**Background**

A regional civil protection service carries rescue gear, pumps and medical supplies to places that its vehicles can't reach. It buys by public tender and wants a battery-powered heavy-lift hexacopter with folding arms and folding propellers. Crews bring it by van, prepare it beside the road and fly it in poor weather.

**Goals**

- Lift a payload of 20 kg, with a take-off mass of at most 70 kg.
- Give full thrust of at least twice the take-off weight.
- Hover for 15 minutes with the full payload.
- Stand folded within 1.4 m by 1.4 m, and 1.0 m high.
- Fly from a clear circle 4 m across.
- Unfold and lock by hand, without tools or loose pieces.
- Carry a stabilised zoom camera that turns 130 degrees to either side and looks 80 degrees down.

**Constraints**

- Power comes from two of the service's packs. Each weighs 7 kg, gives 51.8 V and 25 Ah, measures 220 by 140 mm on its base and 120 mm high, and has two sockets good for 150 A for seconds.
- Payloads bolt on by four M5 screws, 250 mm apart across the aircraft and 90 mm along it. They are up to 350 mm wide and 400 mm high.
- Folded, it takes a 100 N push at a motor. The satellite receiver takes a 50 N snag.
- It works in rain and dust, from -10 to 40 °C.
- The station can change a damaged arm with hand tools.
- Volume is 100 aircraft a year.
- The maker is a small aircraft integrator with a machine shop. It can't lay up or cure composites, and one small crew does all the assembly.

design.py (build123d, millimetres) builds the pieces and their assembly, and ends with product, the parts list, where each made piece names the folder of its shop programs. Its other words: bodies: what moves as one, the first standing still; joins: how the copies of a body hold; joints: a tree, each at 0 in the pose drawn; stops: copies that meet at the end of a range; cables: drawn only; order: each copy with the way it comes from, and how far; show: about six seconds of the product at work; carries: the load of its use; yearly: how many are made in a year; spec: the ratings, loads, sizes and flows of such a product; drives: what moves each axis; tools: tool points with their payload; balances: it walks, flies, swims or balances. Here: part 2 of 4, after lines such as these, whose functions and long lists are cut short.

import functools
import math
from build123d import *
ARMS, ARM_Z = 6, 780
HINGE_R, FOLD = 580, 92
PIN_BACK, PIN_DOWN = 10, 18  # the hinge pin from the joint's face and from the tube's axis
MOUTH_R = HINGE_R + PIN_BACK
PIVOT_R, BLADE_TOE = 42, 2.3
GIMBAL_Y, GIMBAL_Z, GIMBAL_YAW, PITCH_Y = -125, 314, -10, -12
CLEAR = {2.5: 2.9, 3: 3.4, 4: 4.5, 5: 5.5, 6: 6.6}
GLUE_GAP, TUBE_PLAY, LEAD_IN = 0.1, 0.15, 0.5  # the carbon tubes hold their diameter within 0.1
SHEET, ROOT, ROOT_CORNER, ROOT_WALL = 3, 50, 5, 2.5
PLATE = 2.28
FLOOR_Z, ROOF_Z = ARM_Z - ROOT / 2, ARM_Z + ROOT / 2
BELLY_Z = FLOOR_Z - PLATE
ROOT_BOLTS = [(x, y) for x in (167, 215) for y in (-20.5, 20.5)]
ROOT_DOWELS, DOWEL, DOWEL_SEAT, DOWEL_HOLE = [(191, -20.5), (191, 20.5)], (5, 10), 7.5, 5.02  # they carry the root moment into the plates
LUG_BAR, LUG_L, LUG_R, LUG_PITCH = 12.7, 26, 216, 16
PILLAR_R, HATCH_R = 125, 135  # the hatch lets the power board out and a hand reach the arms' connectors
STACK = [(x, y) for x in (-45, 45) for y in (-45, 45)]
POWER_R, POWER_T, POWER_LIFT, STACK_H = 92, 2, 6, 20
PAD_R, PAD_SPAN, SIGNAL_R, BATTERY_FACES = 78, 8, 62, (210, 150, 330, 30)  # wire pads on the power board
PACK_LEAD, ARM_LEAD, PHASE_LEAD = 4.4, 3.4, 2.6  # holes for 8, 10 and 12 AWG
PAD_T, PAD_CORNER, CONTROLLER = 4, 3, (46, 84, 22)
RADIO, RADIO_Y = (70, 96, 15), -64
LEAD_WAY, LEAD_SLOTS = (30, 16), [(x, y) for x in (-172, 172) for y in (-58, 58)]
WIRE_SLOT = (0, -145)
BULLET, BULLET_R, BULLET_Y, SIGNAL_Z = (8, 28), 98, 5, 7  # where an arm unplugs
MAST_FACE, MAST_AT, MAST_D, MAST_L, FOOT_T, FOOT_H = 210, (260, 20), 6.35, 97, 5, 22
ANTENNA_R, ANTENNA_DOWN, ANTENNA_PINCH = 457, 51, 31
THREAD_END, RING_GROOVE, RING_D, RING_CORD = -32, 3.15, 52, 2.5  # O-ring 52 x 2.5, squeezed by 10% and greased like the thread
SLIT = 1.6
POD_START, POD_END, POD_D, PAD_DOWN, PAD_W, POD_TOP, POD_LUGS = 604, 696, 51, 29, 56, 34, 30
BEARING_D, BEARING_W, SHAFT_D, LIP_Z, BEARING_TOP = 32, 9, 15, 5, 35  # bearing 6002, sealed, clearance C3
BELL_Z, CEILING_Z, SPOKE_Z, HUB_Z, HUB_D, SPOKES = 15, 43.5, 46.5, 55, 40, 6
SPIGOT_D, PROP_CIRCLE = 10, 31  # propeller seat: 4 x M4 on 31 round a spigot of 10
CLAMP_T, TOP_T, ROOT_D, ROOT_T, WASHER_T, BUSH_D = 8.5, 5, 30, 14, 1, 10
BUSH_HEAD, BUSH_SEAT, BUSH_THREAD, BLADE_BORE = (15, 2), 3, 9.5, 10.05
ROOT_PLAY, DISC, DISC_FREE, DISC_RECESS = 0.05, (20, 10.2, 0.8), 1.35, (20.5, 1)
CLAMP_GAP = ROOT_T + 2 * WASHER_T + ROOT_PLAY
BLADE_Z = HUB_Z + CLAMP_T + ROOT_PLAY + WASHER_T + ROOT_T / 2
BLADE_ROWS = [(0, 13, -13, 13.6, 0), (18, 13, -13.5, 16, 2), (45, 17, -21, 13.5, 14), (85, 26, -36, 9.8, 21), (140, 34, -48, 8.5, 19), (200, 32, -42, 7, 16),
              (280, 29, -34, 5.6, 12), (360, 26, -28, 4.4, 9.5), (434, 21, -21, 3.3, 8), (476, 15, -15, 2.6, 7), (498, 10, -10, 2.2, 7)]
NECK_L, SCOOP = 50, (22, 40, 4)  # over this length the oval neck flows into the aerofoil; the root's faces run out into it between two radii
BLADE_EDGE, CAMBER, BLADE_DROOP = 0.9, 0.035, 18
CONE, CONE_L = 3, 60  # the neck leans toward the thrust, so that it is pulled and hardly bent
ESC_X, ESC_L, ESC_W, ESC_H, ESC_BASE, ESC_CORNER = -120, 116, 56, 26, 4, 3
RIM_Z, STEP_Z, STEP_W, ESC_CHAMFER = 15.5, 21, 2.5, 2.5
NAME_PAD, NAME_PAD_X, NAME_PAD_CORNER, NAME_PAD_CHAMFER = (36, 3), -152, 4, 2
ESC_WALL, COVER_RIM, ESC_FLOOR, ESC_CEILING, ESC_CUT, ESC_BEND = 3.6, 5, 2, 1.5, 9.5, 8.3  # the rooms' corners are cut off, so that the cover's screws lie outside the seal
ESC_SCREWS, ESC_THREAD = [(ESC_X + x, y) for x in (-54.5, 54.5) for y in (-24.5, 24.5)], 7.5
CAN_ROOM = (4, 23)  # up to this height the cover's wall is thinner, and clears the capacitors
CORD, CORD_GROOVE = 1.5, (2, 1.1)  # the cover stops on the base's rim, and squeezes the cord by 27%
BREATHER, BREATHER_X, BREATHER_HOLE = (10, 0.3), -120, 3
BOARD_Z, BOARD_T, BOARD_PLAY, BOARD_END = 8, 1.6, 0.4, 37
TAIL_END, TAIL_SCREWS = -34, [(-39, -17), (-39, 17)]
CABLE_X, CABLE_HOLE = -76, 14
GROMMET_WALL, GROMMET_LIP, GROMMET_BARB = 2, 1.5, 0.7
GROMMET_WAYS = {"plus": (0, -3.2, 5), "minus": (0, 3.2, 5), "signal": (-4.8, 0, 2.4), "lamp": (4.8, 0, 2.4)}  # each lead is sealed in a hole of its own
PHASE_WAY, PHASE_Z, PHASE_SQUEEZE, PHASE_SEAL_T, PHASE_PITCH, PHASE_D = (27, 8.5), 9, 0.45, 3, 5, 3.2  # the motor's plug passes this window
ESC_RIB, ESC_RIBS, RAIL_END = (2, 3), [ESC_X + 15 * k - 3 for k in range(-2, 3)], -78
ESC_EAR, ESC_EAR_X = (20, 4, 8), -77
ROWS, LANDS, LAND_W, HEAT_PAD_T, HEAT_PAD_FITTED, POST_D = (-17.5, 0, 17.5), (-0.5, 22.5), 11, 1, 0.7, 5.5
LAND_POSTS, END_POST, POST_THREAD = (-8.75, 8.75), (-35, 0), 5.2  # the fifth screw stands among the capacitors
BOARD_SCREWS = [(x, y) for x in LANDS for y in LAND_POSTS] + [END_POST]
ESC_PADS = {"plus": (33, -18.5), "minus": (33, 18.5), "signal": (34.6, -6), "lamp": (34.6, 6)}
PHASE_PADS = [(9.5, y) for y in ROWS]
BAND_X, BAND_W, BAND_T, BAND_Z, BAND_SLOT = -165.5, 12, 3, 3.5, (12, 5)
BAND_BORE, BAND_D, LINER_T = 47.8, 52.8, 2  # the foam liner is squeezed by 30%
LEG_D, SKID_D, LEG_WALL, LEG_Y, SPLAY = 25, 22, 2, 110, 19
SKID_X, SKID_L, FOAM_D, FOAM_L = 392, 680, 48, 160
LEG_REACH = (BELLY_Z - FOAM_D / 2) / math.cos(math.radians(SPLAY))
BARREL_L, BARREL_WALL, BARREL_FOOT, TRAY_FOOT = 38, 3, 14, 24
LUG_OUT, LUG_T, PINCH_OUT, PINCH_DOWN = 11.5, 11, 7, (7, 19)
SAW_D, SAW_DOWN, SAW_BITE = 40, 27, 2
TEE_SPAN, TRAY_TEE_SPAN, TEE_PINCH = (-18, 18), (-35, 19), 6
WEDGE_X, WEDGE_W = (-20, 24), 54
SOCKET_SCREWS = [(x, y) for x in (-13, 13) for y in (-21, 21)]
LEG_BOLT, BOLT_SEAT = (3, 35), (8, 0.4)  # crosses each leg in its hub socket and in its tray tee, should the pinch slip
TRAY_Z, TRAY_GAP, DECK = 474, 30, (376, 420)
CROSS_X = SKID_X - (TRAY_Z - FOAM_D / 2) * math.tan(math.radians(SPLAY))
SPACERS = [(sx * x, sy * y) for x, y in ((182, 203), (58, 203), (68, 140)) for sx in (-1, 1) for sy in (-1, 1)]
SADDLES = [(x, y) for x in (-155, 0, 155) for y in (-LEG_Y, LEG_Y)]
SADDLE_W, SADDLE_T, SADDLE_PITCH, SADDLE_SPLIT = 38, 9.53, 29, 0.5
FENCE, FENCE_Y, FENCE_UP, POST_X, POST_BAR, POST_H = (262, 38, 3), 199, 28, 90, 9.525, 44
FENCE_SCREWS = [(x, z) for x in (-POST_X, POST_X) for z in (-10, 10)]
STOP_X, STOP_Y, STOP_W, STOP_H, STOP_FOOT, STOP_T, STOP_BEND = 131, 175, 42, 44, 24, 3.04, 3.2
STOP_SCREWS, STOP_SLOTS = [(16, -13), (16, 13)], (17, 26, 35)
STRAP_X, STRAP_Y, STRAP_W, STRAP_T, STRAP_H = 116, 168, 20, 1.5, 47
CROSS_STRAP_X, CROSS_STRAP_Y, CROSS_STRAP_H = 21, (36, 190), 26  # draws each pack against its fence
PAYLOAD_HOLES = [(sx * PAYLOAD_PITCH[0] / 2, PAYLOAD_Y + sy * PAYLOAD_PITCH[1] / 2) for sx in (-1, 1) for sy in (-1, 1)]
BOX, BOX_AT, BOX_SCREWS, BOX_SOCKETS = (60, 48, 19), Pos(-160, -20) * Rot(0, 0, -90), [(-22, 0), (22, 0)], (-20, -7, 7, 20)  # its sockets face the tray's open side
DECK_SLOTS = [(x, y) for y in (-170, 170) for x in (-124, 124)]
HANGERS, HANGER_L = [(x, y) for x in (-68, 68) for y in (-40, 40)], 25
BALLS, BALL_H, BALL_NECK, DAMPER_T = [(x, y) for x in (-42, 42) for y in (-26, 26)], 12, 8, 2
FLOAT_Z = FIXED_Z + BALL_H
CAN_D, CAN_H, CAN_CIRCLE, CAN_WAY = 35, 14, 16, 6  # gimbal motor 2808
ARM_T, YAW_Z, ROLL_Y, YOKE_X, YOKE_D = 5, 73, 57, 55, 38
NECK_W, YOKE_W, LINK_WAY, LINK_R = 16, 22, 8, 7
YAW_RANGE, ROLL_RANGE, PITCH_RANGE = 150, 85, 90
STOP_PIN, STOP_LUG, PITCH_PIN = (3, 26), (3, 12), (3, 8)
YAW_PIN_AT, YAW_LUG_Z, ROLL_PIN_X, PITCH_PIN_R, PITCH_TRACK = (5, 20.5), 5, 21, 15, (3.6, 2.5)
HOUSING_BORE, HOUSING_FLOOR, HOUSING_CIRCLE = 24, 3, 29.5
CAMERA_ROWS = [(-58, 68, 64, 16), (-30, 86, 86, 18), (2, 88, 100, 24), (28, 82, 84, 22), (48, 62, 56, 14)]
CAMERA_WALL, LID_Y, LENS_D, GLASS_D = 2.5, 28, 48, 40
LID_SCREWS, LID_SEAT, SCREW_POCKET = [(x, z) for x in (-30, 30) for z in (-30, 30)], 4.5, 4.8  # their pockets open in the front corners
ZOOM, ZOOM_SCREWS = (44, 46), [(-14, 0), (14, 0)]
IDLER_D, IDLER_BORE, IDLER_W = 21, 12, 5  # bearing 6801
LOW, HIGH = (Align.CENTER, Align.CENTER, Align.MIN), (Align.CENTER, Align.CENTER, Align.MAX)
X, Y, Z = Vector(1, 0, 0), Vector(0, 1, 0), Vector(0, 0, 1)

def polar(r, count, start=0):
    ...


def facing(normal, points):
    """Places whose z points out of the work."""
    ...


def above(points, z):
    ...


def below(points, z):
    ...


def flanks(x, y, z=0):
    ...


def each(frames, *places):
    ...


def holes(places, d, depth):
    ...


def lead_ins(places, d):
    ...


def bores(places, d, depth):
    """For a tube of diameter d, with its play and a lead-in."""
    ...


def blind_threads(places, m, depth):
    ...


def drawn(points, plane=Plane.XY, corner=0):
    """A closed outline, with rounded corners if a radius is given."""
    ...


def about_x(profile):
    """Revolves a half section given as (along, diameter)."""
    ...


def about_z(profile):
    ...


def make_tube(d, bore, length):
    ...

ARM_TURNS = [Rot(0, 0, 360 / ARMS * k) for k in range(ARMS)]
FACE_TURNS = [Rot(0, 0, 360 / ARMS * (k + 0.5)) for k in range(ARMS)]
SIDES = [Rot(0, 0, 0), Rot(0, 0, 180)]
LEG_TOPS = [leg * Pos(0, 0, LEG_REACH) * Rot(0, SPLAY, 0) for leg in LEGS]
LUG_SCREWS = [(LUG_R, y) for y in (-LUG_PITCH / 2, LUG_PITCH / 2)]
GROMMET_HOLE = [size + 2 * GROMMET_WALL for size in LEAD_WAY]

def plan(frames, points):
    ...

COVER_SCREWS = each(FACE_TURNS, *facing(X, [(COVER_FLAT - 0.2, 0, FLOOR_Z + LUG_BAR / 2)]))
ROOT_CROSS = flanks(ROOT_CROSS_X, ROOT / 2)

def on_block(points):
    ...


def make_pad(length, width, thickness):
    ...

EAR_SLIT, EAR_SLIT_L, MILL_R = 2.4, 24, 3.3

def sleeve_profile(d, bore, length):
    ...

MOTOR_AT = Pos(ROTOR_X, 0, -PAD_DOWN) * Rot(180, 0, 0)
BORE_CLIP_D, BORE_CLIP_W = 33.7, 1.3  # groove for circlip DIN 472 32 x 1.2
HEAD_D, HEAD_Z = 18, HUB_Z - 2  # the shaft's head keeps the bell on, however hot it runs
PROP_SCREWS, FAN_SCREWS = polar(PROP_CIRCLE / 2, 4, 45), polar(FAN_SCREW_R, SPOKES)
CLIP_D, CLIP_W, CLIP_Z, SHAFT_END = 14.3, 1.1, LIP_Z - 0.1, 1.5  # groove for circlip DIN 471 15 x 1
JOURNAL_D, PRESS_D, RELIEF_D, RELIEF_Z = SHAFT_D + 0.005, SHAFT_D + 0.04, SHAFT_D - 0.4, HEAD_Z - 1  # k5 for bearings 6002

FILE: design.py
SHAFT_OUT = [(SHAFT_END, SHAFT_D - 1), (SHAFT_END + 0.5, JOURNAL_D), (CLIP_Z - CLIP_W, JOURNAL_D), (CLIP_Z - CLIP_W, CLIP_D), (CLIP_Z, CLIP_D), (CLIP_Z, JOURNAL_D),
             (CEILING_Z, JOURNAL_D), (CEILING_Z, PRESS_D), (RELIEF_Z, PRESS_D), (RELIEF_Z, RELIEF_D), (HEAD_Z, RELIEF_D), (HEAD_Z, HEAD_D), (HUB_Z - 0.2, HEAD_D),
             (HUB_Z - 0.2, SPIGOT_D - 0.03), (HUB_Z + 5.5, SPIGOT_D - 0.03), (HUB_Z + 6, SPIGOT_D - 1)]


def make_shaft():
    with BuildPart() as p:
        about_z([(SHAFT_END, 0), *SHAFT_OUT, (HUB_Z + 6, 0)])
    return p.part


def make_circlip():
    with BuildPart() as p:
        with BuildSketch():
            with Locations((0, -0.4)):
                Circle(CLIP_D / 2 + 1.8)
            with Locations((-2.6, 8.9), (2.6, 8.9)):
                Circle(2)
                Circle(0.85, mode=Mode.SUBTRACT)
            Circle(CLIP_D / 2, mode=Mode.SUBTRACT)
            Rectangle(1.4, 12, align=(Align.CENTER, Align.MIN), mode=Mode.SUBTRACT)
        extrude(amount=1)
    return p.part


def make_bore_circlip():
    outer, lugs = BORE_CLIP_D / 2, [(-5.8, -12.7), (5.8, -12.7)]
    with BuildPart() as p:
        with BuildSketch():
            Circle(outer)
            with Locations((0, -0.64)):
                Circle(outer - 2.56, mode=Mode.SUBTRACT)
            with Locations(*lugs):
                Circle(2.5)
                Circle(1.25, mode=Mode.SUBTRACT)
            Rectangle(6.8, BORE_CLIP_D, align=(Align.CENTER, Align.MAX), mode=Mode.SUBTRACT)
        extrude(amount=1.2)
    return p.part


def make_disc_spring():
    """Drawn free, with its outer edge on z = 0 and its cone below."""
    outside, inside, t = DISC
    with BuildPart() as p:
        about_z([(0, outside), (-t, outside), (-DISC_FREE, inside), (t - DISC_FREE, inside)])
    return p.part


SPACER_PROFILE = sleeve_profile(BEARING_D - 0.2, 28, BEARING_TOP - LIP_Z - 2 * BEARING_W)
THRUST_PROFILE = sleeve_profile(19, 15.08, CEILING_Z - BEARING_TOP)
INNER_PROFILE = sleeve_profile(19, 15.08, BEARING_TOP - LIP_Z - 2 * BEARING_W)  # the shaft is pressed in against this and the lower inner ring, not through the balls
BUSH_TOP, BUSH_PRESS, BUSH_RUN, BUSH_STEP = CLAMP_T + CLAMP_GAP + BUSH_SEAT, BUSH_D + 0.04, BUSH_D - 0.03, CLAMP_T - DISC_RECESS[1] - 0.5
BUSH_OUT = [(BUSH_TOP, BUSH_RUN - 1), (BUSH_TOP - 0.5, BUSH_RUN), (BUSH_STEP + 0.5, BUSH_RUN), (BUSH_STEP, BUSH_PRESS), (0, BUSH_PRESS), (0, BUSH_HEAD[0]), (-BUSH_HEAD[1], BUSH_HEAD[0])]


def make_sleeve(profile):
    with BuildPart() as p:
        about_z(profile[0] + profile[1])
    return p.part


def make_bearing_spacer():
    return make_sleeve(SPACER_PROFILE)


def make_inner_spacer():
    return make_sleeve(INNER_PROFILE)


def make_shaft_sleeve():
    return make_sleeve(THRUST_PROFILE)


def make_blade_bush():
    with BuildPart() as p:
        about_z([(BUSH_TOP, 0), *BUSH_OUT, (-BUSH_HEAD[1], 0)])
        blind_threads([Pos(0, 0, BUSH_TOP)], 6, BUSH_THREAD)
    return p.part


PIVOTS = [(0, PIVOT_R), (0, -PIVOT_R)]


def clamp_outline():
    with BuildSketch() as s:
        Circle(23)
        Rectangle(ROOT_D - 8, 2 * PIVOT_R)
        with Locations(*PIVOTS):
            Circle(ROOT_D / 2)
        fillet([v for v in s.vertices() if abs(abs(v.X) - ROOT_D / 2 + 4) < 0.01], 5)
    return s.sketch


def make_prop_hub():
    with BuildPart() as p:
        extrude(clamp_outline(), CLAMP_T)
        Cylinder(21, CLAMP_T + CLAMP_GAP, align=LOW)
        Hole(SPIGOT_D / 2)
        holes(above(PROP_SCREWS, CLAMP_T + CLAMP_GAP), CLEAR[4], CLAMP_T + CLAMP_GAP)
        holes(above(PIVOTS, CLAMP_T), BUSH_D, CLAMP_T)
        holes(above(PIVOTS, CLAMP_T), *DISC_RECESS)
        lead_ins(below(PIVOTS, 0), BUSH_D)
    return p.part


def make_prop_plate():
    with BuildPart() as p:
        extrude(clamp_outline(), TOP_T)
        Hole(SPIGOT_D / 2)
        holes(above(PROP_SCREWS, TOP_T), CLEAR[4], TOP_T)
        holes(above(PIVOTS, TOP_T), CLEAR[6], TOP_T)
        holes(below(PIVOTS, 0), BUSH_D, BUSH_SEAT)
        lead_ins(below(PIVOTS, 0), BUSH_D)
    return p.part


def blade_stations():
    """The blade's rows at even steps, on a smooth curve through the given ones."""
    rows, out = BLADE_ROWS, []
    slopes = [[(b[i] - a[i]) / (b[0] - a[0]) for i in range(5)] for a, b in zip([rows[0], *rows[:-1]], [*rows[1:], rows[-1]])]
    for n in range(25):
        s = rows[-1][0] * n / 24
        k = min(sum(r[0] <= s for r in rows), len(rows) - 1) - 1
        h = rows[k + 1][0] - rows[k][0]
        t = (s - rows[k][0]) / h
        out.append([(1 + 2 * t) * (1 - t) ** 2 * a + t * (1 - t) ** 2 * h * u + t * t * (3 - 2 * t) * b + t * t * (t - 1) * h * v
                    for a, b, u, v in zip(rows[k], rows[k + 1], slopes[k], slopes[k + 1])])
    return out


def airfoil(row, hand):
    """Points from the trailing edge over the back, round the nose and along the face."""
    s, lead, trail, thick, angle = row
    foil = 1 - math.exp(-(s / NECK_L) ** 2)
    rise = foil * CONE_L * math.tan(math.radians(CONE)) * (1 - math.exp(-s / CONE_L)) - BLADE_DROOP * (s / BLADE_ROWS[-1][0]) ** 1.5

    def point(f, side):
        y = lead + f * (trail - lead)
        naca = 5 * (0.2969 * f ** 0.5 - 0.126 * f - 0.3516 * f ** 2 + 0.2843 * f ** 3 - 0.1036 * f ** 4)
        half = (thick - 0.5 * BLADE_EDGE) * (foil * naca + (1 - foil) * math.sqrt(f * (1 - f))) + f * BLADE_EDGE / 2
        return Vector(s, hand * y, y * math.tan(math.radians(angle)) + 4 * foil * CAMBER * (lead - trail) * f * (1 - f) + rise + side * half)

    return [point(math.sin(math.pi * k / 16) ** 2, -1 if k > 0 else 1) for k in range(-8, 9)]


@functools.cache
def blade_wing(hand):
    wires = []
    for row in blade_stations():
        points = airfoil(row, hand)
        wires.append(Wire([Edge.make_spline(points, parameters=list(range(len(points)))), Edge.make_line(points[-1], points[0])]))
    return Solid.make_loft(wires)


def blade_root():
    with BuildPart() as p:
        about_z([(-ROOT_T / 2, 0), (-ROOT_T / 2, ROOT_D - 0.4), (0, ROOT_D), (ROOT_T / 2, ROOT_D - 0.4), (ROOT_T / 2, 0)])
    return p.part


def make_blade(hand):
    with BuildPart() as p:
        add(blade_wing(hand))
        for side in (-1, 1):
            face, over = side * ROOT_T / 2, side * (ROOT_T / 2 + SCOOP[2])
            revolve(drawn([(0, face), (SCOOP[0], face), (SCOOP[1], over), (0, over)], Plane.XZ), Axis.Z, mode=Mode.SUBTRACT)
        add(blade_root())
        holes(above([(0, 0)], ROOT_T / 2), BLADE_BORE, ROOT_T)
    return p.part


def make_left_blade():
    return make_blade(1)


def make_right_blade():
    return make_blade(-1)


# ================================================================ Speed controller
ESC_START, ESC_END = ESC_X - ESC_L / 2, ESC_X + ESC_L / 2
BAND_SCREWS = flanks(BAND_X, ESC_W / 2, BAND_Z)
LAND_Z, ESC_TOP, ROOM_Y = BOARD_Z - HEAT_PAD_FITTED, BOARD_Z + BOARD_T, ESC_W / 2 - ESC_WALL
BOARD_POSTS = plan([Pos(ESC_X, 0)], BOARD_SCREWS)
LAND_EDGES = [ESC_X + x + s * LAND_W / 2 for x in LANDS for s in (-1, 1)]
LEDGE_Y, LEDGE_X = 18, (BAND_X + 4, BAND_X + 9)  # two corners of the floor stay high for the band's screws


def esc_plan(inset, z=0, middle=ESC_X):
    """The box's outline with its corners cut off, drawn inward by inset."""
    x, y, cut = ESC_L / 2 - inset, ESC_W / 2 - inset, ESC_CUT - inset * (2 - math.sqrt(2))
    half = [(x, cut - y), (x, y - cut), (x - cut, y), (cut - x, y)]
    return drawn([(middle + s * a, s * b) for s in (1, -1) for a, b in half], Plane.XY.offset(z), ESC_BEND - inset)


def esc_pockets():
    """The base's floor beside the lands, as (outline, height): under the processor, under the phase leads and round the grommet"""
    far = [(ESC_START + ESC_WALL, LEDGE_Y), (LEDGE_X[0], LEDGE_Y), (LEDGE_X[1], ROOM_Y), (LAND_EDGES[0], ROOM_Y)]
    between = [(LAND_EDGES[1], ROOM_Y), (LAND_EDGES[2], ROOM_Y)]
    with BuildSketch() as near:
        add(esc_plan(ESC_WALL))
        with Locations((LAND_EDGES[3], 0)):
            Rectangle(ESC_L, ESC_W, align=(Align.MAX, Align.CENTER), mode=Mode.SUBTRACT)
        fillet(near.vertices().group_by(Axis.X)[0], MILL_R)
    return [(drawn(side + [(x, -y) for x, y in side[::-1]], corner=MILL_R), ESC_FLOOR) for side in (far, between)] + [(near.sketch, ESC_BASE)]


def make_esc_base():
    rib, (ear_l, ear_out, ear_h) = ESC_RIB[0], ESC_EAR
    with BuildPart() as p:
        for end, height in ((ESC_END, RIM_Z), (TAIL_END, ESC_BASE), (RAIL_END, -ESC_RIB[1])):
            with BuildSketch(), Locations(((ESC_START + end) / 2, 0)):
                RectangleRounded(end - ESC_START, ESC_W, ESC_CORNER)
            extrude(amount=height)
        with BuildSketch():  # between the cooling ribs and the two rails, toward the tube
            for a, b in zip([ESC_START + rib / 2, *ESC_RIBS], [*ESC_RIBS, ESC_END]):
                with Locations(((a + b) / 2, 0)):
                    RectangleRounded(b - a - rib, ESC_W - 2 * rib, MILL_R)
        extrude(amount=-ESC_RIB[1], mode=Mode.SUBTRACT)
        with BuildSketch(Plane.XY.offset(RIM_Z)) as ears:  # ears on the flanks, at the seam
            side = [(ESC_EAR_X + x, ESC_W / 2 + y) for x, y in ((-ear_l / 2 - 2, 0), (-ear_l / 2, 0), (ear_out - ear_l / 2, ear_out), (ear_l / 2 - ear_out, ear_out), (ear_l / 2, 0), (ear_l / 2 + 2, 0))]
            add(drawn(side + [(x, -y) for x, y in side[::-1]]))
            fillet([v for v in ears.vertices() if abs(v.X - ESC_EAR_X) < ear_l / 2 + 1], MILL_R)
        extrude(amount=-ear_h)
        extrude(esc_plan(ESC_WALL, LAND_Z), RIM_Z, mode=Mode.SUBTRACT)
        for outline, z in esc_pockets():
            extrude(Pos(0, 0, z) * outline, RIM_Z, mode=Mode.SUBTRACT)
        with Locations(*BOARD_POSTS):
            Cylinder(POST_D / 2, BOARD_Z, align=LOW)
        with BuildSketch(Plane.XY.offset(RIM_Z)):  # the cord's groove
            add(esc_plan((ESC_WALL - CORD_GROOVE[0]) / 2))
            add(esc_plan((ESC_WALL + CORD_GROOVE[0]) / 2), mode=Mode.SUBTRACT)
        extrude(amount=-CORD_GROOVE[1], mode=Mode.SUBTRACT)
        with BuildSketch(Plane.YZ.offset(ESC_END)), Locations((0, PHASE_Z)):
            RectangleRounded(*PHASE_WAY, MILL_R)
        extrude(amount=-ESC_WALL - 1, mode=Mode.SUBTRACT)
        blind_threads(above(ESC_SCREWS, RIM_Z), 3, ESC_THREAD)
        blind_threads(above(BOARD_POSTS, BOARD_Z), 2.5, POST_THREAD)
        blind_threads(BAND_SCREWS, 3, 6)
        holes(above(TAIL_SCREWS, ESC_BASE), CLEAR[3], ESC_BASE)
        holes(above([(CABLE_X, 0)], ESC_BASE), CABLE_HOLE + 2 * GROMMET_WALL, ESC_BASE)
    return p.part


def make_gasket():
    path = esc_plan(ESC_WALL / 2, CORD / 2, 0).wire()
    with BuildPart() as p:
        with BuildSketch(Plane(origin=path @ 0, z_dir=path % 0)):
            Circle(CORD / 2)
        sweep(path=path)
    return p.part


def make_phase_seal():
    """Pressed into the window in the base's end, which squeezes it round the three motor leads"""
    with BuildPart() as p:
        with BuildSketch():
            RectangleRounded(*(size + 2 * PHASE_SQUEEZE for size in PHASE_WAY), MILL_R + PHASE_SQUEEZE)
            with GridLocations(PHASE_PITCH, 1, 3, 1):
                Circle(PHASE_D / 2, mode=Mode.SUBTRACT)
        extrude(amount=PHASE_SEAL_T)
    return p.part


def make_sealing_grommet():
    neck, lip = CABLE_HOLE + 2 * GROMMET_WALL, CABLE_HOLE + 2 * (GROMMET_WALL + GROMMET_BARB)
    with BuildPart() as p:
        about_z([(-GROMMET_LIP, 0), (-GROMMET_LIP, lip), (0, lip), (0, neck), (ESC_BASE, neck), (ESC_BASE, lip), (ESC_BASE + GROMMET_LIP, lip), (ESC_BASE + GROMMET_LIP, 0)])
        for x, y, d in GROMMET_WAYS.values():
            holes([Pos(x, y, ESC_BASE + GROMMET_LIP)], d, ESC_BASE + 2 * GROMMET_LIP)
    return p.part


def make_esc_cover():
    with BuildPart() as p:
        with BuildSketch(Plane.XY.offset(RIM_Z)), Locations((ESC_X, 0)):
            RectangleRounded(ESC_L, ESC_W, ESC_CORNER)
        extrude(amount=STEP_Z - RIM_Z)
        extrude(esc_plan(STEP_W, STEP_Z), ESC_H - STEP_Z)
        chamfer(p.edges().group_by(Axis.Z)[-1], ESC_CHAMFER)
        with BuildSketch(Plane.XY.offset(ESC_H)), Locations((NAME_PAD_X, 0)):  # name pad
            RectangleRounded(NAME_PAD[0], NAME_PAD[0], NAME_PAD_CORNER)
        extrude(amount=NAME_PAD[1])
        chamfer(p.edges().group_by(Axis.Z)[-1], NAME_PAD_CHAMFER)
        extrude(esc_plan(COVER_RIM, RIM_Z), ESC_H - ESC_CEILING - RIM_Z, mode=Mode.SUBTRACT)
        extrude(esc_plan(CAN_ROOM[0], RIM_Z), CAN_ROOM[1] - RIM_Z, mode=Mode.SUBTRACT)
        holes(above(ESC_SCREWS, STEP_Z), CLEAR[3], STEP_Z)
        holes(above([(BREATHER_X, 0)], ESC_H), BREATHER_HOLE, ESC_CEILING)
    return p.part


def make_breather():
    """Lets the box breathe as it warms and cools, and faces down in flight"""
    with BuildPart() as p:
        Cylinder(BREATHER[0] / 2, BREATHER[1], align=LOW)
    return p.part


def make_esc_board():
    with BuildPart() as p:
        with BuildSketch() as s:
            add(esc_plan(ESC_WALL + BOARD_PLAY, middle=0))
            with Locations((BOARD_END, 0)):
                Rectangle(ESC_L, ESC_W, align=(Align.MIN, Align.CENTER), mode=Mode.SUBTRACT)
            fillet(s.vertices().group_by(Axis.X)[-1], 1)
            with Locations(*BOARD_SCREWS):
                Circle(1.35, mode=Mode.SUBTRACT)
            with Locations(ESC_PADS["plus"], ESC_PADS["minus"]):
                Circle(ARM_LEAD / 2, mode=Mode.SUBTRACT)
            with Locations(*PHASE_PADS):
                Circle(PHASE_LEAD / 2, mode=Mode.SUBTRACT)
        extrude(amount=BOARD_T)
    return p.part


def make_heat_pad():
    with BuildPart() as p:
        Box(LAND_W, 2 * (ROOM_Y - BOARD_PLAY), HEAT_PAD_T, align=LOW)
        holes(above([(0, y) for y in LAND_POSTS], HEAT_PAD_T), POST_D + 1, HEAT_PAD_T)
    return p.part


def make_damping_pad():
    return make_pad(CONTROLLER[0] - 2, CONTROLLER[1] - 4, PAD_T)


def band_section():
    r, half = BAND_D / 2, ESC_W / 2
    with BuildSketch(Plane.YZ.offset(BAND_X - BAND_W / 2)) as s:
        with Locations((0, -PAD_DOWN)):
            Circle(r)
        Polygon((r - 0.4, -PAD_DOWN - 4), (half + BAND_T, -3), (half + BAND_T, BAND_Z + 5), (half, BAND_Z + 5), (half, 0), (-half, 0), (-half, BAND_Z + 5),
                (-half - BAND_T, BAND_Z + 5), (-half - BAND_T, -3), (0.4 - r, -PAD_DOWN - 4), align=None)
        with Locations((0, -PAD_DOWN)):
            Circle(BAND_BORE / 2, mode=Mode.SUBTRACT)
        for side in (-1, 1):
            add(drawn([(side * y, z) for y, z in ((17.5, 0), (half, 0), (half, -3), (25.3, -16), (17.5, -9))]), mode=Mode.SUBTRACT)
    return s.sketch


def make_band():
    with BuildPart() as p:
        extrude(band_section(), BAND_W)
        holes(each(BAND_SCREWS, Pos(0, 0, BAND_T)), CLEAR[3], BAND_T)
        for side in (-1, 1):  # slots in the struts
            with BuildSketch(Plane.XZ.offset(side * (BAND_D / 2 - 1.5))), Locations((BAND_X, -ESC_RIB[1] - BAND_SLOT[0] / 2)):
                SlotOverall(*BAND_SLOT, rotation=90)
            extrude(amount=side * 2 * BAND_W, mode=Mode.SUBTRACT)
    return p.part


# ================================================================ Legs: one pinch barrel serves socket, skid tee and tray tee
def barrel_screws(d, foot):
    return facing(Y, [(d / 2 + PINCH_OUT, LUG_T / 2, foot + BARREL_L - down) for down in PINCH_DOWN])


def barrel(d, foot, frame=Location()):
    """A slit socket along the frame's z, with its lug toward +x."""
    with BuildSketch(Plane(frame).offset(foot)) as s:
        Circle(d / 2 + BARREL_WALL)
        Rectangle(d / 2 + LUG_OUT, LUG_T, align=(Align.MIN, Align.CENTER))
        fillet([v for v in s.vertices() if abs(v.Y) > 1 and v.X < d / 2 + BARREL_WALL], MILL_R)
    extrude(s.sketch, BARREL_L)
    bores([frame * Pos(0, 0, foot + BARREL_L)], d, BARREL_L)
    with BuildSketch(Plane(frame * Rot(90, 0, 0))) as cut:  # the slitting saw's path
        with Locations((d / 2 - SAW_BITE + SAW_D / 2, foot + BARREL_L)):
            SlotCenterToCenter(2 * SAW_DOWN, SAW_D, rotation=90)
    extrude(cut.sketch, SLIT / 2, both=True, mode=Mode.SUBTRACT)
    holes(each([frame], *barrel_screws(d, foot)), 3, LUG_T)
    holes(each([frame], *barrel_screws(d, foot)), CLEAR[3], LUG_T / 2)


def sleeve_screws(span):
    return below([(LEG_D / 2 + PINCH_OUT, y) for y in (span[0] + TEE_PINCH, span[1] - TEE_PINCH)], -LUG_T / 2)


TRAY_BARREL = Rot(SPLAY, 0, 0)
BOLT_R = LEG_D / 2 + BARREL_WALL - BOLT_SEAT[1]
SOCKET_BOLT, TEE_BOLT = flanks(0, BOLT_R, BARREL_FOOT + BARREL_L / 2), below([(0, 0)], -BOLT_R)


def bolt_seats(places):
    """Flat seats on a round clamp, with clearance holes into its bore."""
    holes(each(places, Pos(0, 0, 1)), BOLT_SEAT[0], 1)
    holes(places, CLEAR[LEG_BOLT[0]], LEG_D / 2)


def make_tee(d, span, branch_d, foot, frame):
    """A slit sleeve along y with a barrel on its back."""
    half = LEG_D / 2 + BARREL_WALL
    with BuildPart() as p:
        with BuildSketch(Plane.XZ.offset(-span[1])) as s:
            Circle(half)
            Rectangle(2 * half, 2 * foot, align=(Align.CENTER, Align.MIN))
            Rectangle(half, half, align=(Align.MIN, Align.MAX))
            fillet(s.vertices().sort_by_distance((half, span[1], -half))[0], half - LUG_T / 2 - 1)
            Rectangle(LEG_D / 2 + LUG_OUT, LUG_T, align=(Align.MIN, Align.CENTER))
        extrude(amount=span[1] - span[0])
        split(bisect_by=Plane(frame).offset(foot), keep=Keep.BOTTOM)
        barrel(branch_d, foot, frame)
        bores(facing(Y, [(0, span[1], 0)]) + facing(-Y, [(0, span[0], 0)]), d, (span[1] - span[0]) / 2)
        Box(d + LUG_OUT, 4 * BARREL_L, SLIT, align=(Align.MIN, Align.CENTER, Align.CENTER), mode=Mode.SUBTRACT)
        holes(sleeve_screws(span), 3, LUG_T)
        holes(sleeve_screws(span), CLEAR[3], LUG_T / 2)
    return p.part


def make_skid_tee():
    return make_tee(SKID_D, TEE_SPAN, LEG_D, BARREL_FOOT, Location())


def make_tray_tee():
    with BuildPart() as p:
        add(make_tee(LEG_D, TRAY_TEE_SPAN, SKID_D, TRAY_FOOT, TRAY_BARREL))
        bolt_seats(TEE_BOLT)
        blind_threads(TEE_BOLT, LEG_BOLT[0], LEG_BOLT[1] + 0.5)
    return p.part


SOCKET_AT = Rot(0, -SPLAY, 0) * Rot(180, 0, 0)
SOCKET_FACE = SOCKET_AT.inverse()


def make_leg_socket():
    with BuildPart() as p:
        extrude(drawn([(x, s * WEDGE_W / 2) for x, s in zip((*WEDGE_X, *WEDGE_X[::-1]), (-1, -1, 1, 1))], Plane.XY.offset(BARREL_FOOT), corner=3), -2 * BARREL_FOOT)
        split(bisect_by=Plane(SOCKET_FACE), keep=Keep.BOTTOM)
        barrel(LEG_D, BARREL_FOOT)
        holes(each([SOCKET_FACE], *above(SOCKET_SCREWS, 0)), 4, 2 * BARREL_FOOT)
        bolt_seats(SOCKET_BOLT)
    return p.part


def make_leg():  # the tube maker cuts it, and drills it for its two bolts
    top, tray = LEG_REACH - 2 * BARREL_FOOT - BARREL_L / 2, (TRAY_Z - FOAM_D / 2) / math.cos(math.radians(SPLAY)) - BARREL_FOOT
    with BuildPart() as p:
        add(make_tube(LEG_D, LEG_D - 2 * LEG_WALL, LEG_REACH - 2 * BARREL_FOOT))
        holes(facing(Y, [(0, LEG_D, top)]) + facing(X, [(LEG_D, 0, tray)]), CLEAR[LEG_BOLT[0]], 2 * LEG_D)
    return p.part


def make_skid_sleeve():
    return make_tube(FOAM_D, SKID_D, FOAM_L)


# ================================================================ Tray
SADDLE_BOLTS = [(x, y + s * SADDLE_PITCH / 2) for x, y in SADDLES for s in (-1, 1)]
POSTS = [(x, s * (FENCE_Y + POST_BAR / 2)) for s in (-1, 1) for x in (-POST_X, POST_X)]
SUNK_D = 6.72  # head of ISO 10642 M3
STOPS = each(SIDES, Pos(STOP_X, -STOP_Y), Pos(STOP_X, STOP_Y))


def make_upper_deck():
    with BuildPart() as p:
        with BuildSketch():
            RectangleRounded(*DECK, 6)
            with Locations(*SPACERS, *SADDLE_BOLTS, *POSTS, *plan(STOPS, STOP_SCREWS)):
                Circle(CLEAR[3] / 2, mode=Mode.SUBTRACT)
            with GridLocations(2 * STRAP_X, 2 * STRAP_Y, 2, 2):
                SlotOverall(STRAP_W + 6, 5, rotation=90, mode=Mode.SUBTRACT)
            with Locations(*plan(SIDES, [(CROSS_STRAP_X, CROSS_STRAP_Y[1])])):
                SlotOverall(STRAP_W + 6, 5, mode=Mode.SUBTRACT)
            with GridLocations(42, 24, 6, 8):
                SlotOverall(30, 8, mode=Mode.SUBTRACT)
        extrude(amount=SHEET)
        with Locations(*above(SADDLE_BOLTS + SPACERS, SHEET)):  # the packs lie flat over these
            CounterSinkHole(CLEAR[3] / 2, SUNK_D / 2, SHEET, 90)
    return p.part


def make_lower_deck():
    with BuildPart() as p:
        with BuildSketch():
            RectangleRounded(*DECK, 6)
            with Locations(*SPACERS, *SADDLE_BOLTS, *plan([Pos(0, GIMBAL_Y)], HANGERS), *plan([BOX_AT], BOX_SCREWS)):
                Circle(CLEAR[3] / 2, mode=Mode.SUBTRACT)
            with Locations(*PAYLOAD_HOLES):
                Circle(CLEAR[5] / 2, mode=Mode.SUBTRACT)
            with Locations(*DECK_SLOTS):
                SlotOverall(*GROMMET_HOLE, mode=Mode.SUBTRACT)
            with GridLocations(50, 90, 3, 1), Locations((0, 15)):
                SlotOverall(130, 26, rotation=90, mode=Mode.SUBTRACT)
        extrude(amount=SHEET)
    return p.part


def make_saddle():
    with BuildPart() as p:
        with BuildSketch():
            with Locations((0, SADDLE_SPLIT / 2)):
                Rectangle(SADDLE_W, (TRAY_GAP - SADDLE_SPLIT) / 2, align=(Align.CENTER, Align.MIN))
            Circle(SKID_D / 2, mode=Mode.SUBTRACT)
        extrude(amount=SADDLE_T / 2, both=True)
        holes(facing(Y, [(s * SADDLE_PITCH / 2, TRAY_GAP / 2, 0) for s in (-1, 1)]), CLEAR[3], TRAY_GAP / 2)
    return p.part

def make_fence():
    with BuildPart() as p:
        with BuildSketch():
            RectangleRounded(*FENCE[:2], 2)
            for s in (-1, 1):
                for x, z, length in ((62, 11, 30), (32, 11, 20), (44, 0, 27), (16, 0, 18), (51, -11, 25), (24, -11, 19)):
                    with Locations((s * x, z)):
                        SlotOverall(length, 5, mode=Mode.SUBTRACT)
                add(drawn([(s * 79, 4), (s * 61, 4), (s * 79, -17)], corner=1.7), mode=Mode.SUBTRACT)
            add(drawn([(-12, -14), (12, -14), (0, -1)], corner=1.7), mode=Mode.SUBTRACT)
            with Locations(*FENCE_SCREWS):
                Circle(CLEAR[3] / 2, mode=Mode.SUBTRACT)
        extrude(amount=FENCE[2])
        with Locations(*above(FENCE_SCREWS, FENCE[2])):  # a pack leans on this face
            CounterSinkHole(CLEAR[3] / 2, SUNK_D / 2, FENCE[2], 90)
    return p.part


POST_HOLES = facing(Y, [(0, POST_BAR / 2, FENCE_UP + z) for _, z in FENCE_SCREWS[:2]])


def make_fence_post():
    with BuildPart() as p:
        Box(POST_BAR, POST_BAR, POST_H, align=LOW)
        holes(POST_HOLES, 3, POST_BAR)
        blind_threads(below([(0, 0)], 0), 3, 8)
    return p.part


STOP_SLOT = (24, 5)


def make_pack_stop():
    with BuildPart() as p:
        with BuildSketch(Plane.XZ) as s:
            Polygon((0, 0), (STOP_FOOT, 0), (STOP_FOOT, STOP_T), (STOP_T, STOP_T), (STOP_T, STOP_H), (0, STOP_H), align=None)
            fillet(s.vertices().sort_by_distance((STOP_T, STOP_T, 0))[0], STOP_BEND)
            fillet(s.vertices().sort_by_distance((0, 0, 0))[0], STOP_BEND + STOP_T)
        extrude(amount=STOP_W / 2, both=True)
        with BuildSketch(Plane.YZ):
            with Locations(*[(0, z) for z in STOP_SLOTS]):
                SlotOverall(*STOP_SLOT)
        extrude(amount=STOP_T, mode=Mode.SUBTRACT)
        holes(above(STOP_SCREWS, STOP_T), CLEAR[3], STOP_T)
    return p.part


def make_strap(half, height, folds, drop=0):
    """A slack loop through two slots."""
    with BuildPart() as p:
        with BuildSketch(Plane.XZ):
            for grow, tail, mode in ((STRAP_T, folds * STRAP_T, Mode.ADD), (0, 0, Mode.SUBTRACT)):
                x, wide = half - 2.5 + grow, half + 2 + grow + tail
                side = [(x, -SHEET - drop - grow), (x, STRAP_T + 2 - grow), (wide, 8)]
                with BuildLine():
                    Polyline(*[(-a, z) for a, z in side[::-1]], *side)
                    EllipticalCenterArc((0, 8), wide, height - 8 + grow + tail, start_angle=0, arc_size=180)
                make_face(mode=mode)
        extrude(amount=STRAP_W / 2, both=True)
    return p.part


# ================================================================ Gimbal
CAN_SCREWS, HOUSING_SCREWS = polar(CAN_CIRCLE / 2, 3, 270), polar(HOUSING_CIRCLE / 2, 3, 90)
# a motor's frame stands on its stator's face, with z toward the rotor
YAW_AT = Pos(0, 0, YAW_Z + CAN_H) * Rot(0, 180, 0)
ROLL_AT = Pos(0, ROLL_Y + CAN_H, 0) * Rot(90, 0, 0)
PITCH_AT = Pos(YOKE_X, 0, 0) * Rot(0, -90, 0)
CAN_BASE, CAN_TOP = below(CAN_SCREWS, 0), above(CAN_SCREWS, CAN_H)


def make_fixed_plate():
    with BuildPart() as p:
        with BuildSketch():
            RectangleRounded(150, 94, 7)
            Circle(CAN_D / 2 + 6, mode=Mode.SUBTRACT)
            with Locations(*BALLS):
                Circle(BALL_NECK / 2, mode=Mode.SUBTRACT)
            with Locations(*HANGERS):
                Circle(CLEAR[3] / 2, mode=Mode.SUBTRACT)
            with GridLocations(110, 1, 2, 1):
                SlotOverall(32, 22, rotation=90, mode=Mode.SUBTRACT)
        extrude(amount=DAMPER_T)
    return p.part


def make_floating_plate():
    with BuildPart() as p:
        with BuildSketch():
            RectangleRounded(104, 72, 10)
            with Locations(*BALLS):
                Circle(BALL_NECK / 2, mode=Mode.SUBTRACT)
            with Locations(*HOUSING_SCREWS):
                Circle(CLEAR[2.5] / 2, mode=Mode.SUBTRACT)
            with Locations(*[(0, -LEG_Y - GIMBAL_Y + s * SADDLE_PITCH / 2) for s in (-1, 1)]):  # room to bounce under the middle saddle's bolts
                Circle(4, mode=Mode.SUBTRACT)
        extrude(amount=DAMPER_T)
    return p.part


def make_damper():
    with BuildPart() as p:
        with BuildSketch(Plane.XZ):
            with BuildLine():
                neck, lip = BALL_NECK / 2, BALL_NECK / 2 + 1
                Polyline((6, 0), (neck, 0), (neck, -DAMPER_T), (lip, -DAMPER_T), (neck, -DAMPER_T - 1.5), (2, -DAMPER_T - 1.5), (2, BALL_H + DAMPER_T + 1.5),
                         (neck, BALL_H + DAMPER_T + 1.5), (lip, BALL_H + DAMPER_T), (neck, BALL_H + DAMPER_T), (neck, BALL_H), (6, BALL_H))
                ThreePointArc((6, BALL_H), (8.5, BALL_H / 2), (6, 0))
            make_face()
        revolve(axis=Axis.Z)
    return p.part


HOUSING_H = FLOAT_Z - YAW_Z - CAN_H
HOUSING_OUT = [(0, CAN_D - 1), (0.5, CAN_D), (HOUSING_H - 0.5, CAN_D), (HOUSING_H, CAN_D - 1)]
HOUSING_IN = [(HOUSING_H, HOUSING_BORE), (HOUSING_FLOOR, HOUSING_BORE), (HOUSING_FLOOR, CAN_WAY + 2), (0, CAN_WAY + 2)]
HOUSING_PORT = facing(-X, [(-CAN_D / 2, 0, 20)])
YAW_PIN_R, YAW_PIN_TURN = math.hypot(*YAW_PIN_AT), math.degrees(math.atan2(*YAW_PIN_AT[::-1]))
YAW_LUGS = each([Rot(0, 0, YAW_PIN_TURN + s * (YAW_RANGE + math.degrees(math.asin(STOP_PIN[0] / YAW_PIN_R)))) for s in (-1, 1)], *facing(X, [(CAN_D / 2, 0, YAW_LUG_Z)]))


def make_yaw_housing():
    with BuildPart() as p:
        about_z(HOUSING_OUT + HOUSING_IN)
        blind_threads(above(HOUSING_SCREWS, HOUSING_H), 2.5, 7)
        holes(above(CAN_SCREWS, HOUSING_FLOOR), CLEAR[2.5], HOUSING_FLOOR)
        holes(HOUSING_PORT, 8, 9)
        holes(YAW_LUGS, STOP_LUG[0], 6.5)
    return p.part


def make_can_stator():
    with BuildPart() as p:
        about_z([(0, 9.1), (0, CAN_D - 1), (0.5, CAN_D), (4.3, CAN_D), (4.3, 28), (9.5, 28), (9.5, 9.1)])
        holes(CAN_BASE, 2.5, 4)
    return p.part


def make_can_rotor():
    with BuildPart() as p:
        about_z([(0.5, CAN_WAY), (0.5, 9), (9.6, 9), (9.6, 28.6), (4.6, 28.6), (4.6, CAN_D), (CAN_H - 0.5, CAN_D), (CAN_H, CAN_D - 1), (CAN_H, CAN_WAY)])
        holes(CAN_TOP, 2.5, 4)
    return p.part


def can_face(frame, on_rotor, thickness):
    """The free face of a wall that lies on a motor."""
    return frame * (Pos(0, 0, CAN_H + thickness) if on_rotor else Pos(0, 0, -thickness) * Rot(0, 180, 0))


def can_seat(frame, on_rotor, thickness):
    """Screw holes and the cable way in such a wall."""
    face = can_face(frame, on_rotor, thickness)
    holes(each([face], *above(CAN_SCREWS, 0)), CLEAR[2.5], thickness)
    holes([face], LINK_WAY, thickness)


GROOVE, GROOVE_DEPTH = 3.6, 3  # for the leads, on the inner faces
ROLL_BACK = ROLL_Y + CAN_H
YAW_INSIDE = [(0, YAW_Z - ARM_T), (42, YAW_Z - ARM_T), (ROLL_BACK, 43), (ROLL_BACK, 0)]
YAW_OUTSIDE = [(ROLL_BACK + ARM_T, 0), (ROLL_BACK + ARM_T, 14), (ROLL_BACK + 12, 24), (ROLL_BACK + 12, 46), (52, YAW_Z + 4), (33, YAW_Z + 4), (25, YAW_Z), (0, YAW_Z)]
YOKE_INSIDE = [(0, ROLL_Y - ARM_T), (YOKE_X - 14, ROLL_Y - ARM_T), (YOKE_X, ROLL_Y - 19), (YOKE_X, PITCH_Y)]
YOKE_OUTSIDE = [(YOKE_X + ARM_T, PITCH_Y), (YOKE_X + ARM_T, ROLL_Y - 17), (YOKE_X - 12, ROLL_Y), (0, ROLL_Y)]
YAW_PIN = Pos(*YAW_PIN_AT, YAW_Z)
ROLL_PIN_Z = (ROLL_PIN_X * math.cos(math.radians(ROLL_RANGE)) - (NECK_W + STOP_PIN[0]) / 2) / math.sin(math.radians(ROLL_RANGE))  # the pins meet the yaw arm's flanks
ROLL_PINS = facing(Y, [(s * ROLL_PIN_X, ROLL_Y, ROLL_PIN_Z) for s in (-1, 1)])
AXLE_HOLE, PITCH_PIN_HOLE = (facing(-X, [(-YOKE_X - ARM_T, PITCH_Y + y, 0)]) for y in (0, PITCH_PIN_R))


def beside(points, inset, short):
    """The line that runs at inset on the right of the points, and stops short of both ends."""
    p = [Vector(*v) for v in points]
    ways = [(b - a).normalized() for a, b in zip(p, p[1:])]
    p[0], p[-1] = p[0] + ways[0] * short, p[-1] - ways[-1] * short
    sides = [w.cross(Z) for w in (ways[0], *ways, ways[-1])]
    return [tuple(v + (a + b) * inset / (1 + a.dot(b)))[:2] for v, a, b in zip(p, sides, sides[1:])]


def groove_line(inside):
    return beside(inside, LINK_R, LINK_WAY / 2)


def groove(inside, plane):
    points = groove_line(inside)
    with BuildSketch(plane) as s:
        for a, b in zip(points, points[1:]):
            SlotCenterPoint(((a[0] + b[0]) / 2, (a[1] + b[1]) / 2), b, 2 * (LINK_R + GROOVE_DEPTH))
    extrude(s.sketch, GROOVE / 2, both=True, mode=Mode.SUBTRACT)


def link_side(points, corners, plane):
    with BuildSketch(plane) as s:
        add(drawn(points))
        fillet([v for v in s.vertices() if (round(v.X), round(v.Y)) in corners], LINK_R)
    return s.sketch


def link_eye(d, width, turns, plane):
    """A round seat that runs out into the link's necks."""
    with BuildSketch(plane) as s:
        Circle(d / 2)
        for turn in turns:
            with Locations(Rot(0, 0, turn)):
                Rectangle(d / 2 + 3, width, align=(Align.MIN, Align.CENTER))
        fillet([v for v in s.vertices() if abs(math.hypot(v.X, v.Y) - d / 2) < 0.01 and any(abs(abs(c) - width / 2) < 0.01 for c in (v.X, v.Y))], MILL_R)
    return s.sketch


def make_yaw_arm():
    with BuildPart() as p:
        extrude(link_side(YAW_INSIDE + YAW_OUTSIDE, YAW_INSIDE[1:-1] + YAW_OUTSIDE[1:-1], Plane.YZ), NECK_W / 2, both=True)
        extrude(link_eye(CAN_D, NECK_W, [90], Plane.XY.offset(YAW_Z)), -ARM_T)
        extrude(link_eye(CAN_D, NECK_W, [90], Plane.XZ.offset(-ROLL_BACK)), -ARM_T)
        groove(YAW_INSIDE, Plane.YZ)
        can_seat(YAW_AT, True, ARM_T)
        can_seat(ROLL_AT, False, ARM_T)
        holes([YAW_PIN], STOP_PIN[0], ARM_T)
    return p.part


def make_yoke():
    right = YOKE_OUTSIDE[-2::-1] + YOKE_INSIDE[:0:-1]
    outline = right + [(-x, y) for x, y in right[::-1]]
    with BuildPart() as p:
        extrude(link_side(outline, [v for v in outline if v[1] > PITCH_Y], Plane.XY), YOKE_W / 2, both=True)
        extrude(link_eye(CAN_D, YOKE_W, [0, 180], Plane.XZ.offset(-ROLL_Y)), ARM_T)
        for x in (YOKE_X, -YOKE_X - ARM_T):
            extrude(link_eye(YOKE_D, YOKE_W, [0], Plane.YZ.offset(x).shift_origin((x, PITCH_Y, 0))), ARM_T)
        groove(YOKE_INSIDE, Plane.XY)
        can_seat(ROLL_AT, True, ARM_T)
        can_seat(Pos(0, PITCH_Y) * PITCH_AT, False, ARM_T)
        holes(AXLE_HOLE, IDLER_BORE + GLUE_GAP, ARM_T)
        holes(ROLL_PINS + PITCH_PIN_HOLE, STOP_PIN[0], ARM_T)
    return p.part


CAP_D, CAP_T = 34, 3
CAP_OUT, CAP_IN = [(0, CAP_D), (CAP_T - 0.8, CAP_D), (CAP_T, CAP_D - 1.6)], [(2, 0), (2, 26), (0, 26)]
AXLE_D = IDLER_BORE + 0.005  # k5 for bearing 6801
AXLE_OUT = [(-12, IDLER_BORE - 1), (-11.5, AXLE_D), (0, AXLE_D), *CAP_OUT]


def make_yoke_cap():
    with BuildPart() as p:
        about_z([*CAP_OUT, (CAP_T, 0), *CAP_IN])
    return p.part


def make_pitch_axle():
    with BuildPart() as p:
        about_z([(-12, 0), *AXLE_OUT, (CAP_T, 0)])
    return p.part


@functools.cache
def camera_body(wall):
    ends = {CAMERA_ROWS[0][0]: wall, CAMERA_ROWS[-1][0]: -wall}
    with BuildPart() as p:
        for y, width, height, corner in CAMERA_ROWS:
            with BuildSketch(Plane.XZ.offset(-y - ends.get(y, 0))):
                RectangleRounded(width - 2 * wall, height - 2 * wall, corner - wall)
        loft(ruled=True)
    return p.part


def camera_bosses(y0, y1):
    with BuildPart() as p:
        with Locations(*facing(Y, [(x, y0, z) for x, z in LID_SCREWS])):
            Cylinder(4.5, y1 - y0, align=LOW)
        add(camera_body(1), mode=Mode.INTERSECT)
    return p.part


LID_SEATS = facing(-Y, [(x, LID_Y - LID_SEAT, z) for x, z in LID_SCREWS])


def make_camera_shell():
    seat = YOKE_X - CAN_H
    with BuildPart() as p:
        add(camera_body(0))
        add(camera_body(CAMERA_WALL), mode=Mode.SUBTRACT)
        for s in (-1, 1):  # pivot pods
            about_x([(s * (seat - 3), 0), (s * (seat - 3), 54), (s * 44.5, 54), (s * 48, 50), (s * 48, 47), (s * 51, 47), (s * 51, 44), (s * (YOKE_X - 1), 43), (s * (YOKE_X - 1), 0)])
        split(bisect_by=Plane.XZ.offset(-LID_Y), keep=Keep.TOP)
        add(camera_bosses(CAMERA_ROWS[0][0], LID_Y))
        holes(LID_SEATS, 2.5, LID_SEAT)
        holes(each(LID_SEATS, Pos(0, 0, 2 * YOKE_X)), SCREW_POCKET, 2 * YOKE_X)
        holes(facing(X, [(YOKE_X, 0, 0)]), CAN_D + 1.5, CAN_H)
        can_seat(PITCH_AT, True, 3)
        holes(facing(-X, [(-YOKE_X, 0, 0)]), IDLER_D + 0.03, 2 + IDLER_W)
        holes(facing(-X, [(-YOKE_X, 0, 0)]), IDLER_D - 2, YOKE_X / 2)
        end = PITCH_RANGE - math.degrees((PITCH_TRACK[0] - PITCH_PIN[0]) / 2 / PITCH_PIN_R)
        with BuildSketch(Plane.YZ.offset(1 - YOKE_X)):  # track of the pitch stop
            SlotArc(Edge.make_circle(PITCH_PIN_R, start_angle=-end, end_angle=end), PITCH_TRACK[0])
        extrude(amount=PITCH_TRACK[1], mode=Mode.SUBTRACT)
        holes(facing(-Y, [(0, CAMERA_ROWS[0][0], 0)]), LENS_D + 0.5, 2 * CAMERA_WALL)
    return p.part


ZOOM_SEATS = facing(Y, [(x, CAMERA_ROWS[-1][0], z) for x, z in ZOOM_SCREWS])


def make_camera_lid():
    with BuildPart() as p:
        add(camera_body(0))
        add(camera_body(CAMERA_WALL), mode=Mode.SUBTRACT)
        split(bisect_by=Plane.XZ.offset(-LID_Y), keep=Keep.BOTTOM)
        add(camera_bosses(LID_Y, CAMERA_ROWS[-1][0]))
        holes(each(LID_SEATS, Pos(0, 0, -LID_SEAT)), 1.8, 5.6)
        holes(ZOOM_SEATS, CLEAR[2.5], CAMERA_WALL)
    return p.part


RING_OUTSIDE = [(-5, LENS_D), (0, LENS_D), (0, LENS_D + 5), (1.2, LENS_D + 5), (2, LENS_D + 3.4)]
RING_INSIDE = [(2, LENS_D - 0.5), (0.5, LENS_D - 1.5), (0.5, LENS_D - 4), (-1, LENS_D - 5), (-1, GLASS_D + GLUE_GAP), (-4, GLASS_D + GLUE_GAP), (-4, GLASS_D - 4), (-5, GLASS_D - 4)]


def make_lens_ring():
    with BuildPart() as p:
        about_z(RING_OUTSIDE + RING_INSIDE)
    return p.part


def make_glass():
    with BuildPart() as p:
        Cylinder(GLASS_D / 2, 2, align=LOW)
    return p.part


def make_zoom_block():
    back = CAMERA_ROWS[-1][0] - CAMERA_WALL
    with BuildPart() as p:
        with BuildSketch(Plane.XZ.offset(-back)):
            RectangleRounded(*ZOOM, 12)
        extrude(amount=72)
        revolve(drawn([(0, -26), (19, -26), (19, -52), (15, -52), (13, -49), (9, -49), (8, -47), (0, -49)]), Axis.Y)
        holes(facing(Y, [(x, back, z) for x, z in ZOOM_SCREWS]), 2.5, 5)
    return p.part


# ================================================================ Standard parts
SOCKET_HEAD = {3: (5.5, 3, 2.5), 4: (7, 4, 3), 5: (8.5, 5, 4)}  # ISO 4762: head, height, key
BUTTON_HEAD = {2.5: (4.7, 1.4, 1.5), 3: (5.7, 1.65, 2), 4: (7.6, 2.2, 2.5), 6: (10.5, 3.3, 4)}  # ISO 7380
LOCK_NUT, PLAIN_NUT = {3: (5.5, 4), 5: (8, 6.2)}, {5: (8, 2.5), 6: (10, 3.2)}  # ISO 10511; ISO 4035


@functools.cache
def make_screw(m, length, button=True):
    d, k, key = (BUTTON_HEAD if button else SOCKET_HEAD)[m]
    head = [(0.15 * k, d), (0.55 * k, 0.84 * d), (k, 0.48 * d)] if button else [(0.9 * k, d), (k, 0.9 * d)]
    with BuildPart() as p:
        about_z([(-length, 0), (-length, 0.78 * m), (0.12 * m - length, m), (0, m), (0, d), *head, (k, 0)])
        extrude(drawn(polar(key / math.sqrt(3), 6), Plane.XY.offset(k)), -0.55 * k, mode=Mode.SUBTRACT)
    return p.part


def make_tapping_screw(length):  # ISO 7049 ST2.2
    with BuildPart() as p:
        about_z([(-length, 0), (-length, 0.4), (1.8 - length, 2.2), (0, 2.2), (0, 4.2), (1, 4.2), (1.8, 2.8), (1.8, 0)])
        with Locations((0, 0, 1.8)), PolarLocations(0, 2, 0, 180):
            Box(2.2, 0.5, 0.9, align=HIGH, mode=Mode.SUBTRACT)
    return p.part


def make_sunk_screw(length):  # ISO 10642 M3
    with BuildPart() as p:
        about_z([(-length, 0), (-length, 2.4), (0.3 - length, 3), ((3 - SUNK_D) / 2, 3), (0, SUNK_D), (0, 0)])
        extrude(drawn(polar(2 / math.sqrt(3), 6)), -1.1, mode=Mode.SUBTRACT)
    return p.part


def make_nut(m, plain=False):
    flats, height = (PLAIN_NUT if plain else LOCK_NUT)[m]
    with BuildPart() as p:
        extrude(drawn(polar(flats / math.sqrt(3), 6)), height if plain else 0.64 * height)
        Cylinder(0.45 * flats, height, align=LOW)
        Hole(m / 2)
    return p.part


def make_dowel(d, length):  # ISO 2338
    with BuildPart() as p:
        Cylinder(d / 2, length, align=LOW)
        chamfer(p.edges().filter_by(GeomType.CIRCLE), d / 10)
    return p.part


def make_bearing(bore, d, width, shoulder, outer):
    return make_tube(d, shoulder + 0.1, width) if outer else make_tube(shoulder, bore, width)


def make_o_ring():
    with BuildPart() as p:
        Torus((RING_D + RING_CORD) / 2, RING_CORD / 2)
    return p.part


# ================================================================ Where everything stands
HUB = [Location()]
INNER = each(ARM_TURNS, Pos(0, 0, ARM_Z))
STUBS = each(INNER, Pos(MOUTH_R, 0, 0))
HINGES = each(INNER, Pos(HINGE_R, 0, -PIN_DOWN))
OUTER = each(HINGES, Rot(0, FOLD, 0) * Pos(PIN_BACK, 0, PIN_DOWN))
MOTORS = each(OUTER, MOTOR_AT)
BLADE_AT = [MOTOR_AT * Pos(x, y, BLADE_Z) * Rot(180, 0, 0) * Rot(0, 0, 180 - math.copysign(BLADE_TOE, y)) for x, y in PIVOTS]
CLAMP_Z = HUB_Z + CLAMP_T
SOCKETS = each(LEG_TOPS, SOCKET_AT)
CROSSES = [side * Pos(CROSS_X, y, TRAY_Z) for side in SIDES for y in (-LEG_Y, LEG_Y)]
TRAY_TEES = each(CROSSES, Location(Plane(origin=(0, 0, 0), x_dir=Y, z_dir=-X)) * TRAY_BARREL.inverse())
DECK_TOP, DECK_BOTTOM = TRAY_Z + TRAY_GAP / 2 + SHEET, TRAY_Z - TRAY_GAP / 2 - SHEET
FENCES = each(SIDES, Pos(0, FENCE_Y, DECK_TOP + FENCE_UP) * Rot(90, 0, 0))
MAST_FRAME = Rot(0, 0, MAST_FACE) * Pos(0, 0, BELLY_Z)
ANTENNA_CLAMPS = [INNER[0] * Pos(ANTENNA_R, 0, 0), INNER[3] * Pos(ANTENNA_R, 0, 0) * Rot(0, 0, 180)]
ANTENNA_LEAN = (19, 3)
PLUGS = [Pos(-230, -85, 606) * Rot(0, 0, 70), Pos(-196, 32, 602) * Rot(0, -15, 20), Pos(244, -92, 608) * Rot(0, -15, -20), Pos(212, 30, 612) * Rot(0, 0, 70)]
SPARE_PLUGS = [Pos(-211, -58, 366), Pos(136, -170, 254) * Rot(0, 200, 0)]
BULLETS = [Pos(BULLET_R + BULLET[1] / 2, y, 0) * Rot(0, 90, 0) for y in (BULLET_Y, -BULLET_Y)]
SIGNAL_PLUG = Pos(BULLET_R, 0, SIGNAL_Z) * Rot(0, 90, 0) * Rot(0, 0, 90)
MOUNT = Pos(0, GIMBAL_Y, GIMBAL_Z)
GIMBAL = MOUNT * Rot(0, 0, GIMBAL_YAW)
CAMERA = GIMBAL * Pos(0, PITCH_Y, 0)
CANS = [GIMBAL * YAW_AT, GIMBAL * ROLL_AT, CAMERA * PITCH_AT]
LENS = CAMERA * Pos(0, CAMERA_ROWS[0][0], 0) * Rot(90, 0, 0)
POWER_Z = FLOOR_Z + POWER_LIFT
CARRIER_Z = POWER_Z + POWER_T + STACK_H
FLIP = Rot(0, 180, 0)
RADIO_AT = Pos(0, RADIO_Y, BELLY_Z) * FLIP

AT = {
    "Lower plate": [Pos(0, 0, BELLY_Z)],
    "Upper plate": [Pos(0, 0, ROOF_Z)],
    "Lead grommet": above(LEAD_SLOTS, BELLY_Z) + [Pos(*WIRE_SLOT, BELLY_Z) * Rot(0, 0, 90)],
    "Deck grommet": each(above(DECK_SLOTS[:2], DECK_BOTTOM), Rot(0, 0, 90)),
    "Cover": HUB,
    "Cover lug": each(FACE_TURNS, Pos(LUG_R, 0, FLOOR_Z)),
    "Lug screw": each([f for f in FACE_TURNS if f is not FACE_TURNS[3]], *below(LUG_SCREWS, BELLY_Z)),
    "Cover screw": COVER_SCREWS,
    "Pillar": each(FACE_TURNS, Pos(PILLAR_R, 0, FLOOR_Z)),
    "Pillar foot screw": each(FACE_TURNS, *below([(PILLAR_R, 0)], BELLY_Z)),
    "Pillar head screw": each(FACE_TURNS, Pos(PILLAR_R, 0, ROOF_Z + PLATE)),
    "Inner arm": INNER,
    "Arm fairing": INNER,
    "Root block": INNER,
    "Root bolt": each(ARM_TURNS, *above(ROOT_BOLTS, ROOF_Z + PLATE), *below(ROOT_BOLTS, BELLY_Z)),
    "Root dowel": each(each(INNER, *on_block(ROOT_DOWELS)), Pos(0, 0, -DOWEL_SEAT)),
    "Root cross bolt": each(INNER, ROOT_CROSS[0]),
    "Root cross nut": each(INNER, ROOT_CROSS[1]),
    "Power board": [Pos(0, 0, POWER_Z)],
    "Arm connector": each(INNER, BULLETS[0] * FLIP),
    "Return connector": each(INNER, BULLETS[1]),
    "Signal plug": each(INNER, SIGNAL_PLUG) + SPARE_PLUGS,
    "Cable tie": [Rot(0, 0, face) * Pos(PILLAR_R, 0, ARM_Z) * Rot(0, 45, 0) for face in BATTERY_FACES],
    "Board sleeve": above(STACK, FLOOR_Z),
    "Stack spacer": above(STACK, POWER_Z + POWER_T),
    "Stack screw": below(STACK, BELLY_Z),
    "Carrier": [Pos(0, 0, CARRIER_Z)],
    "Carrier screw": above(STACK, CARRIER_Z + SHEET),
    "Damping pad": [Pos(0, 0, CARRIER_Z + SHEET)],
    "Flight controller": [Pos(0, 0, CARRIER_Z + SHEET + PAD_T)],
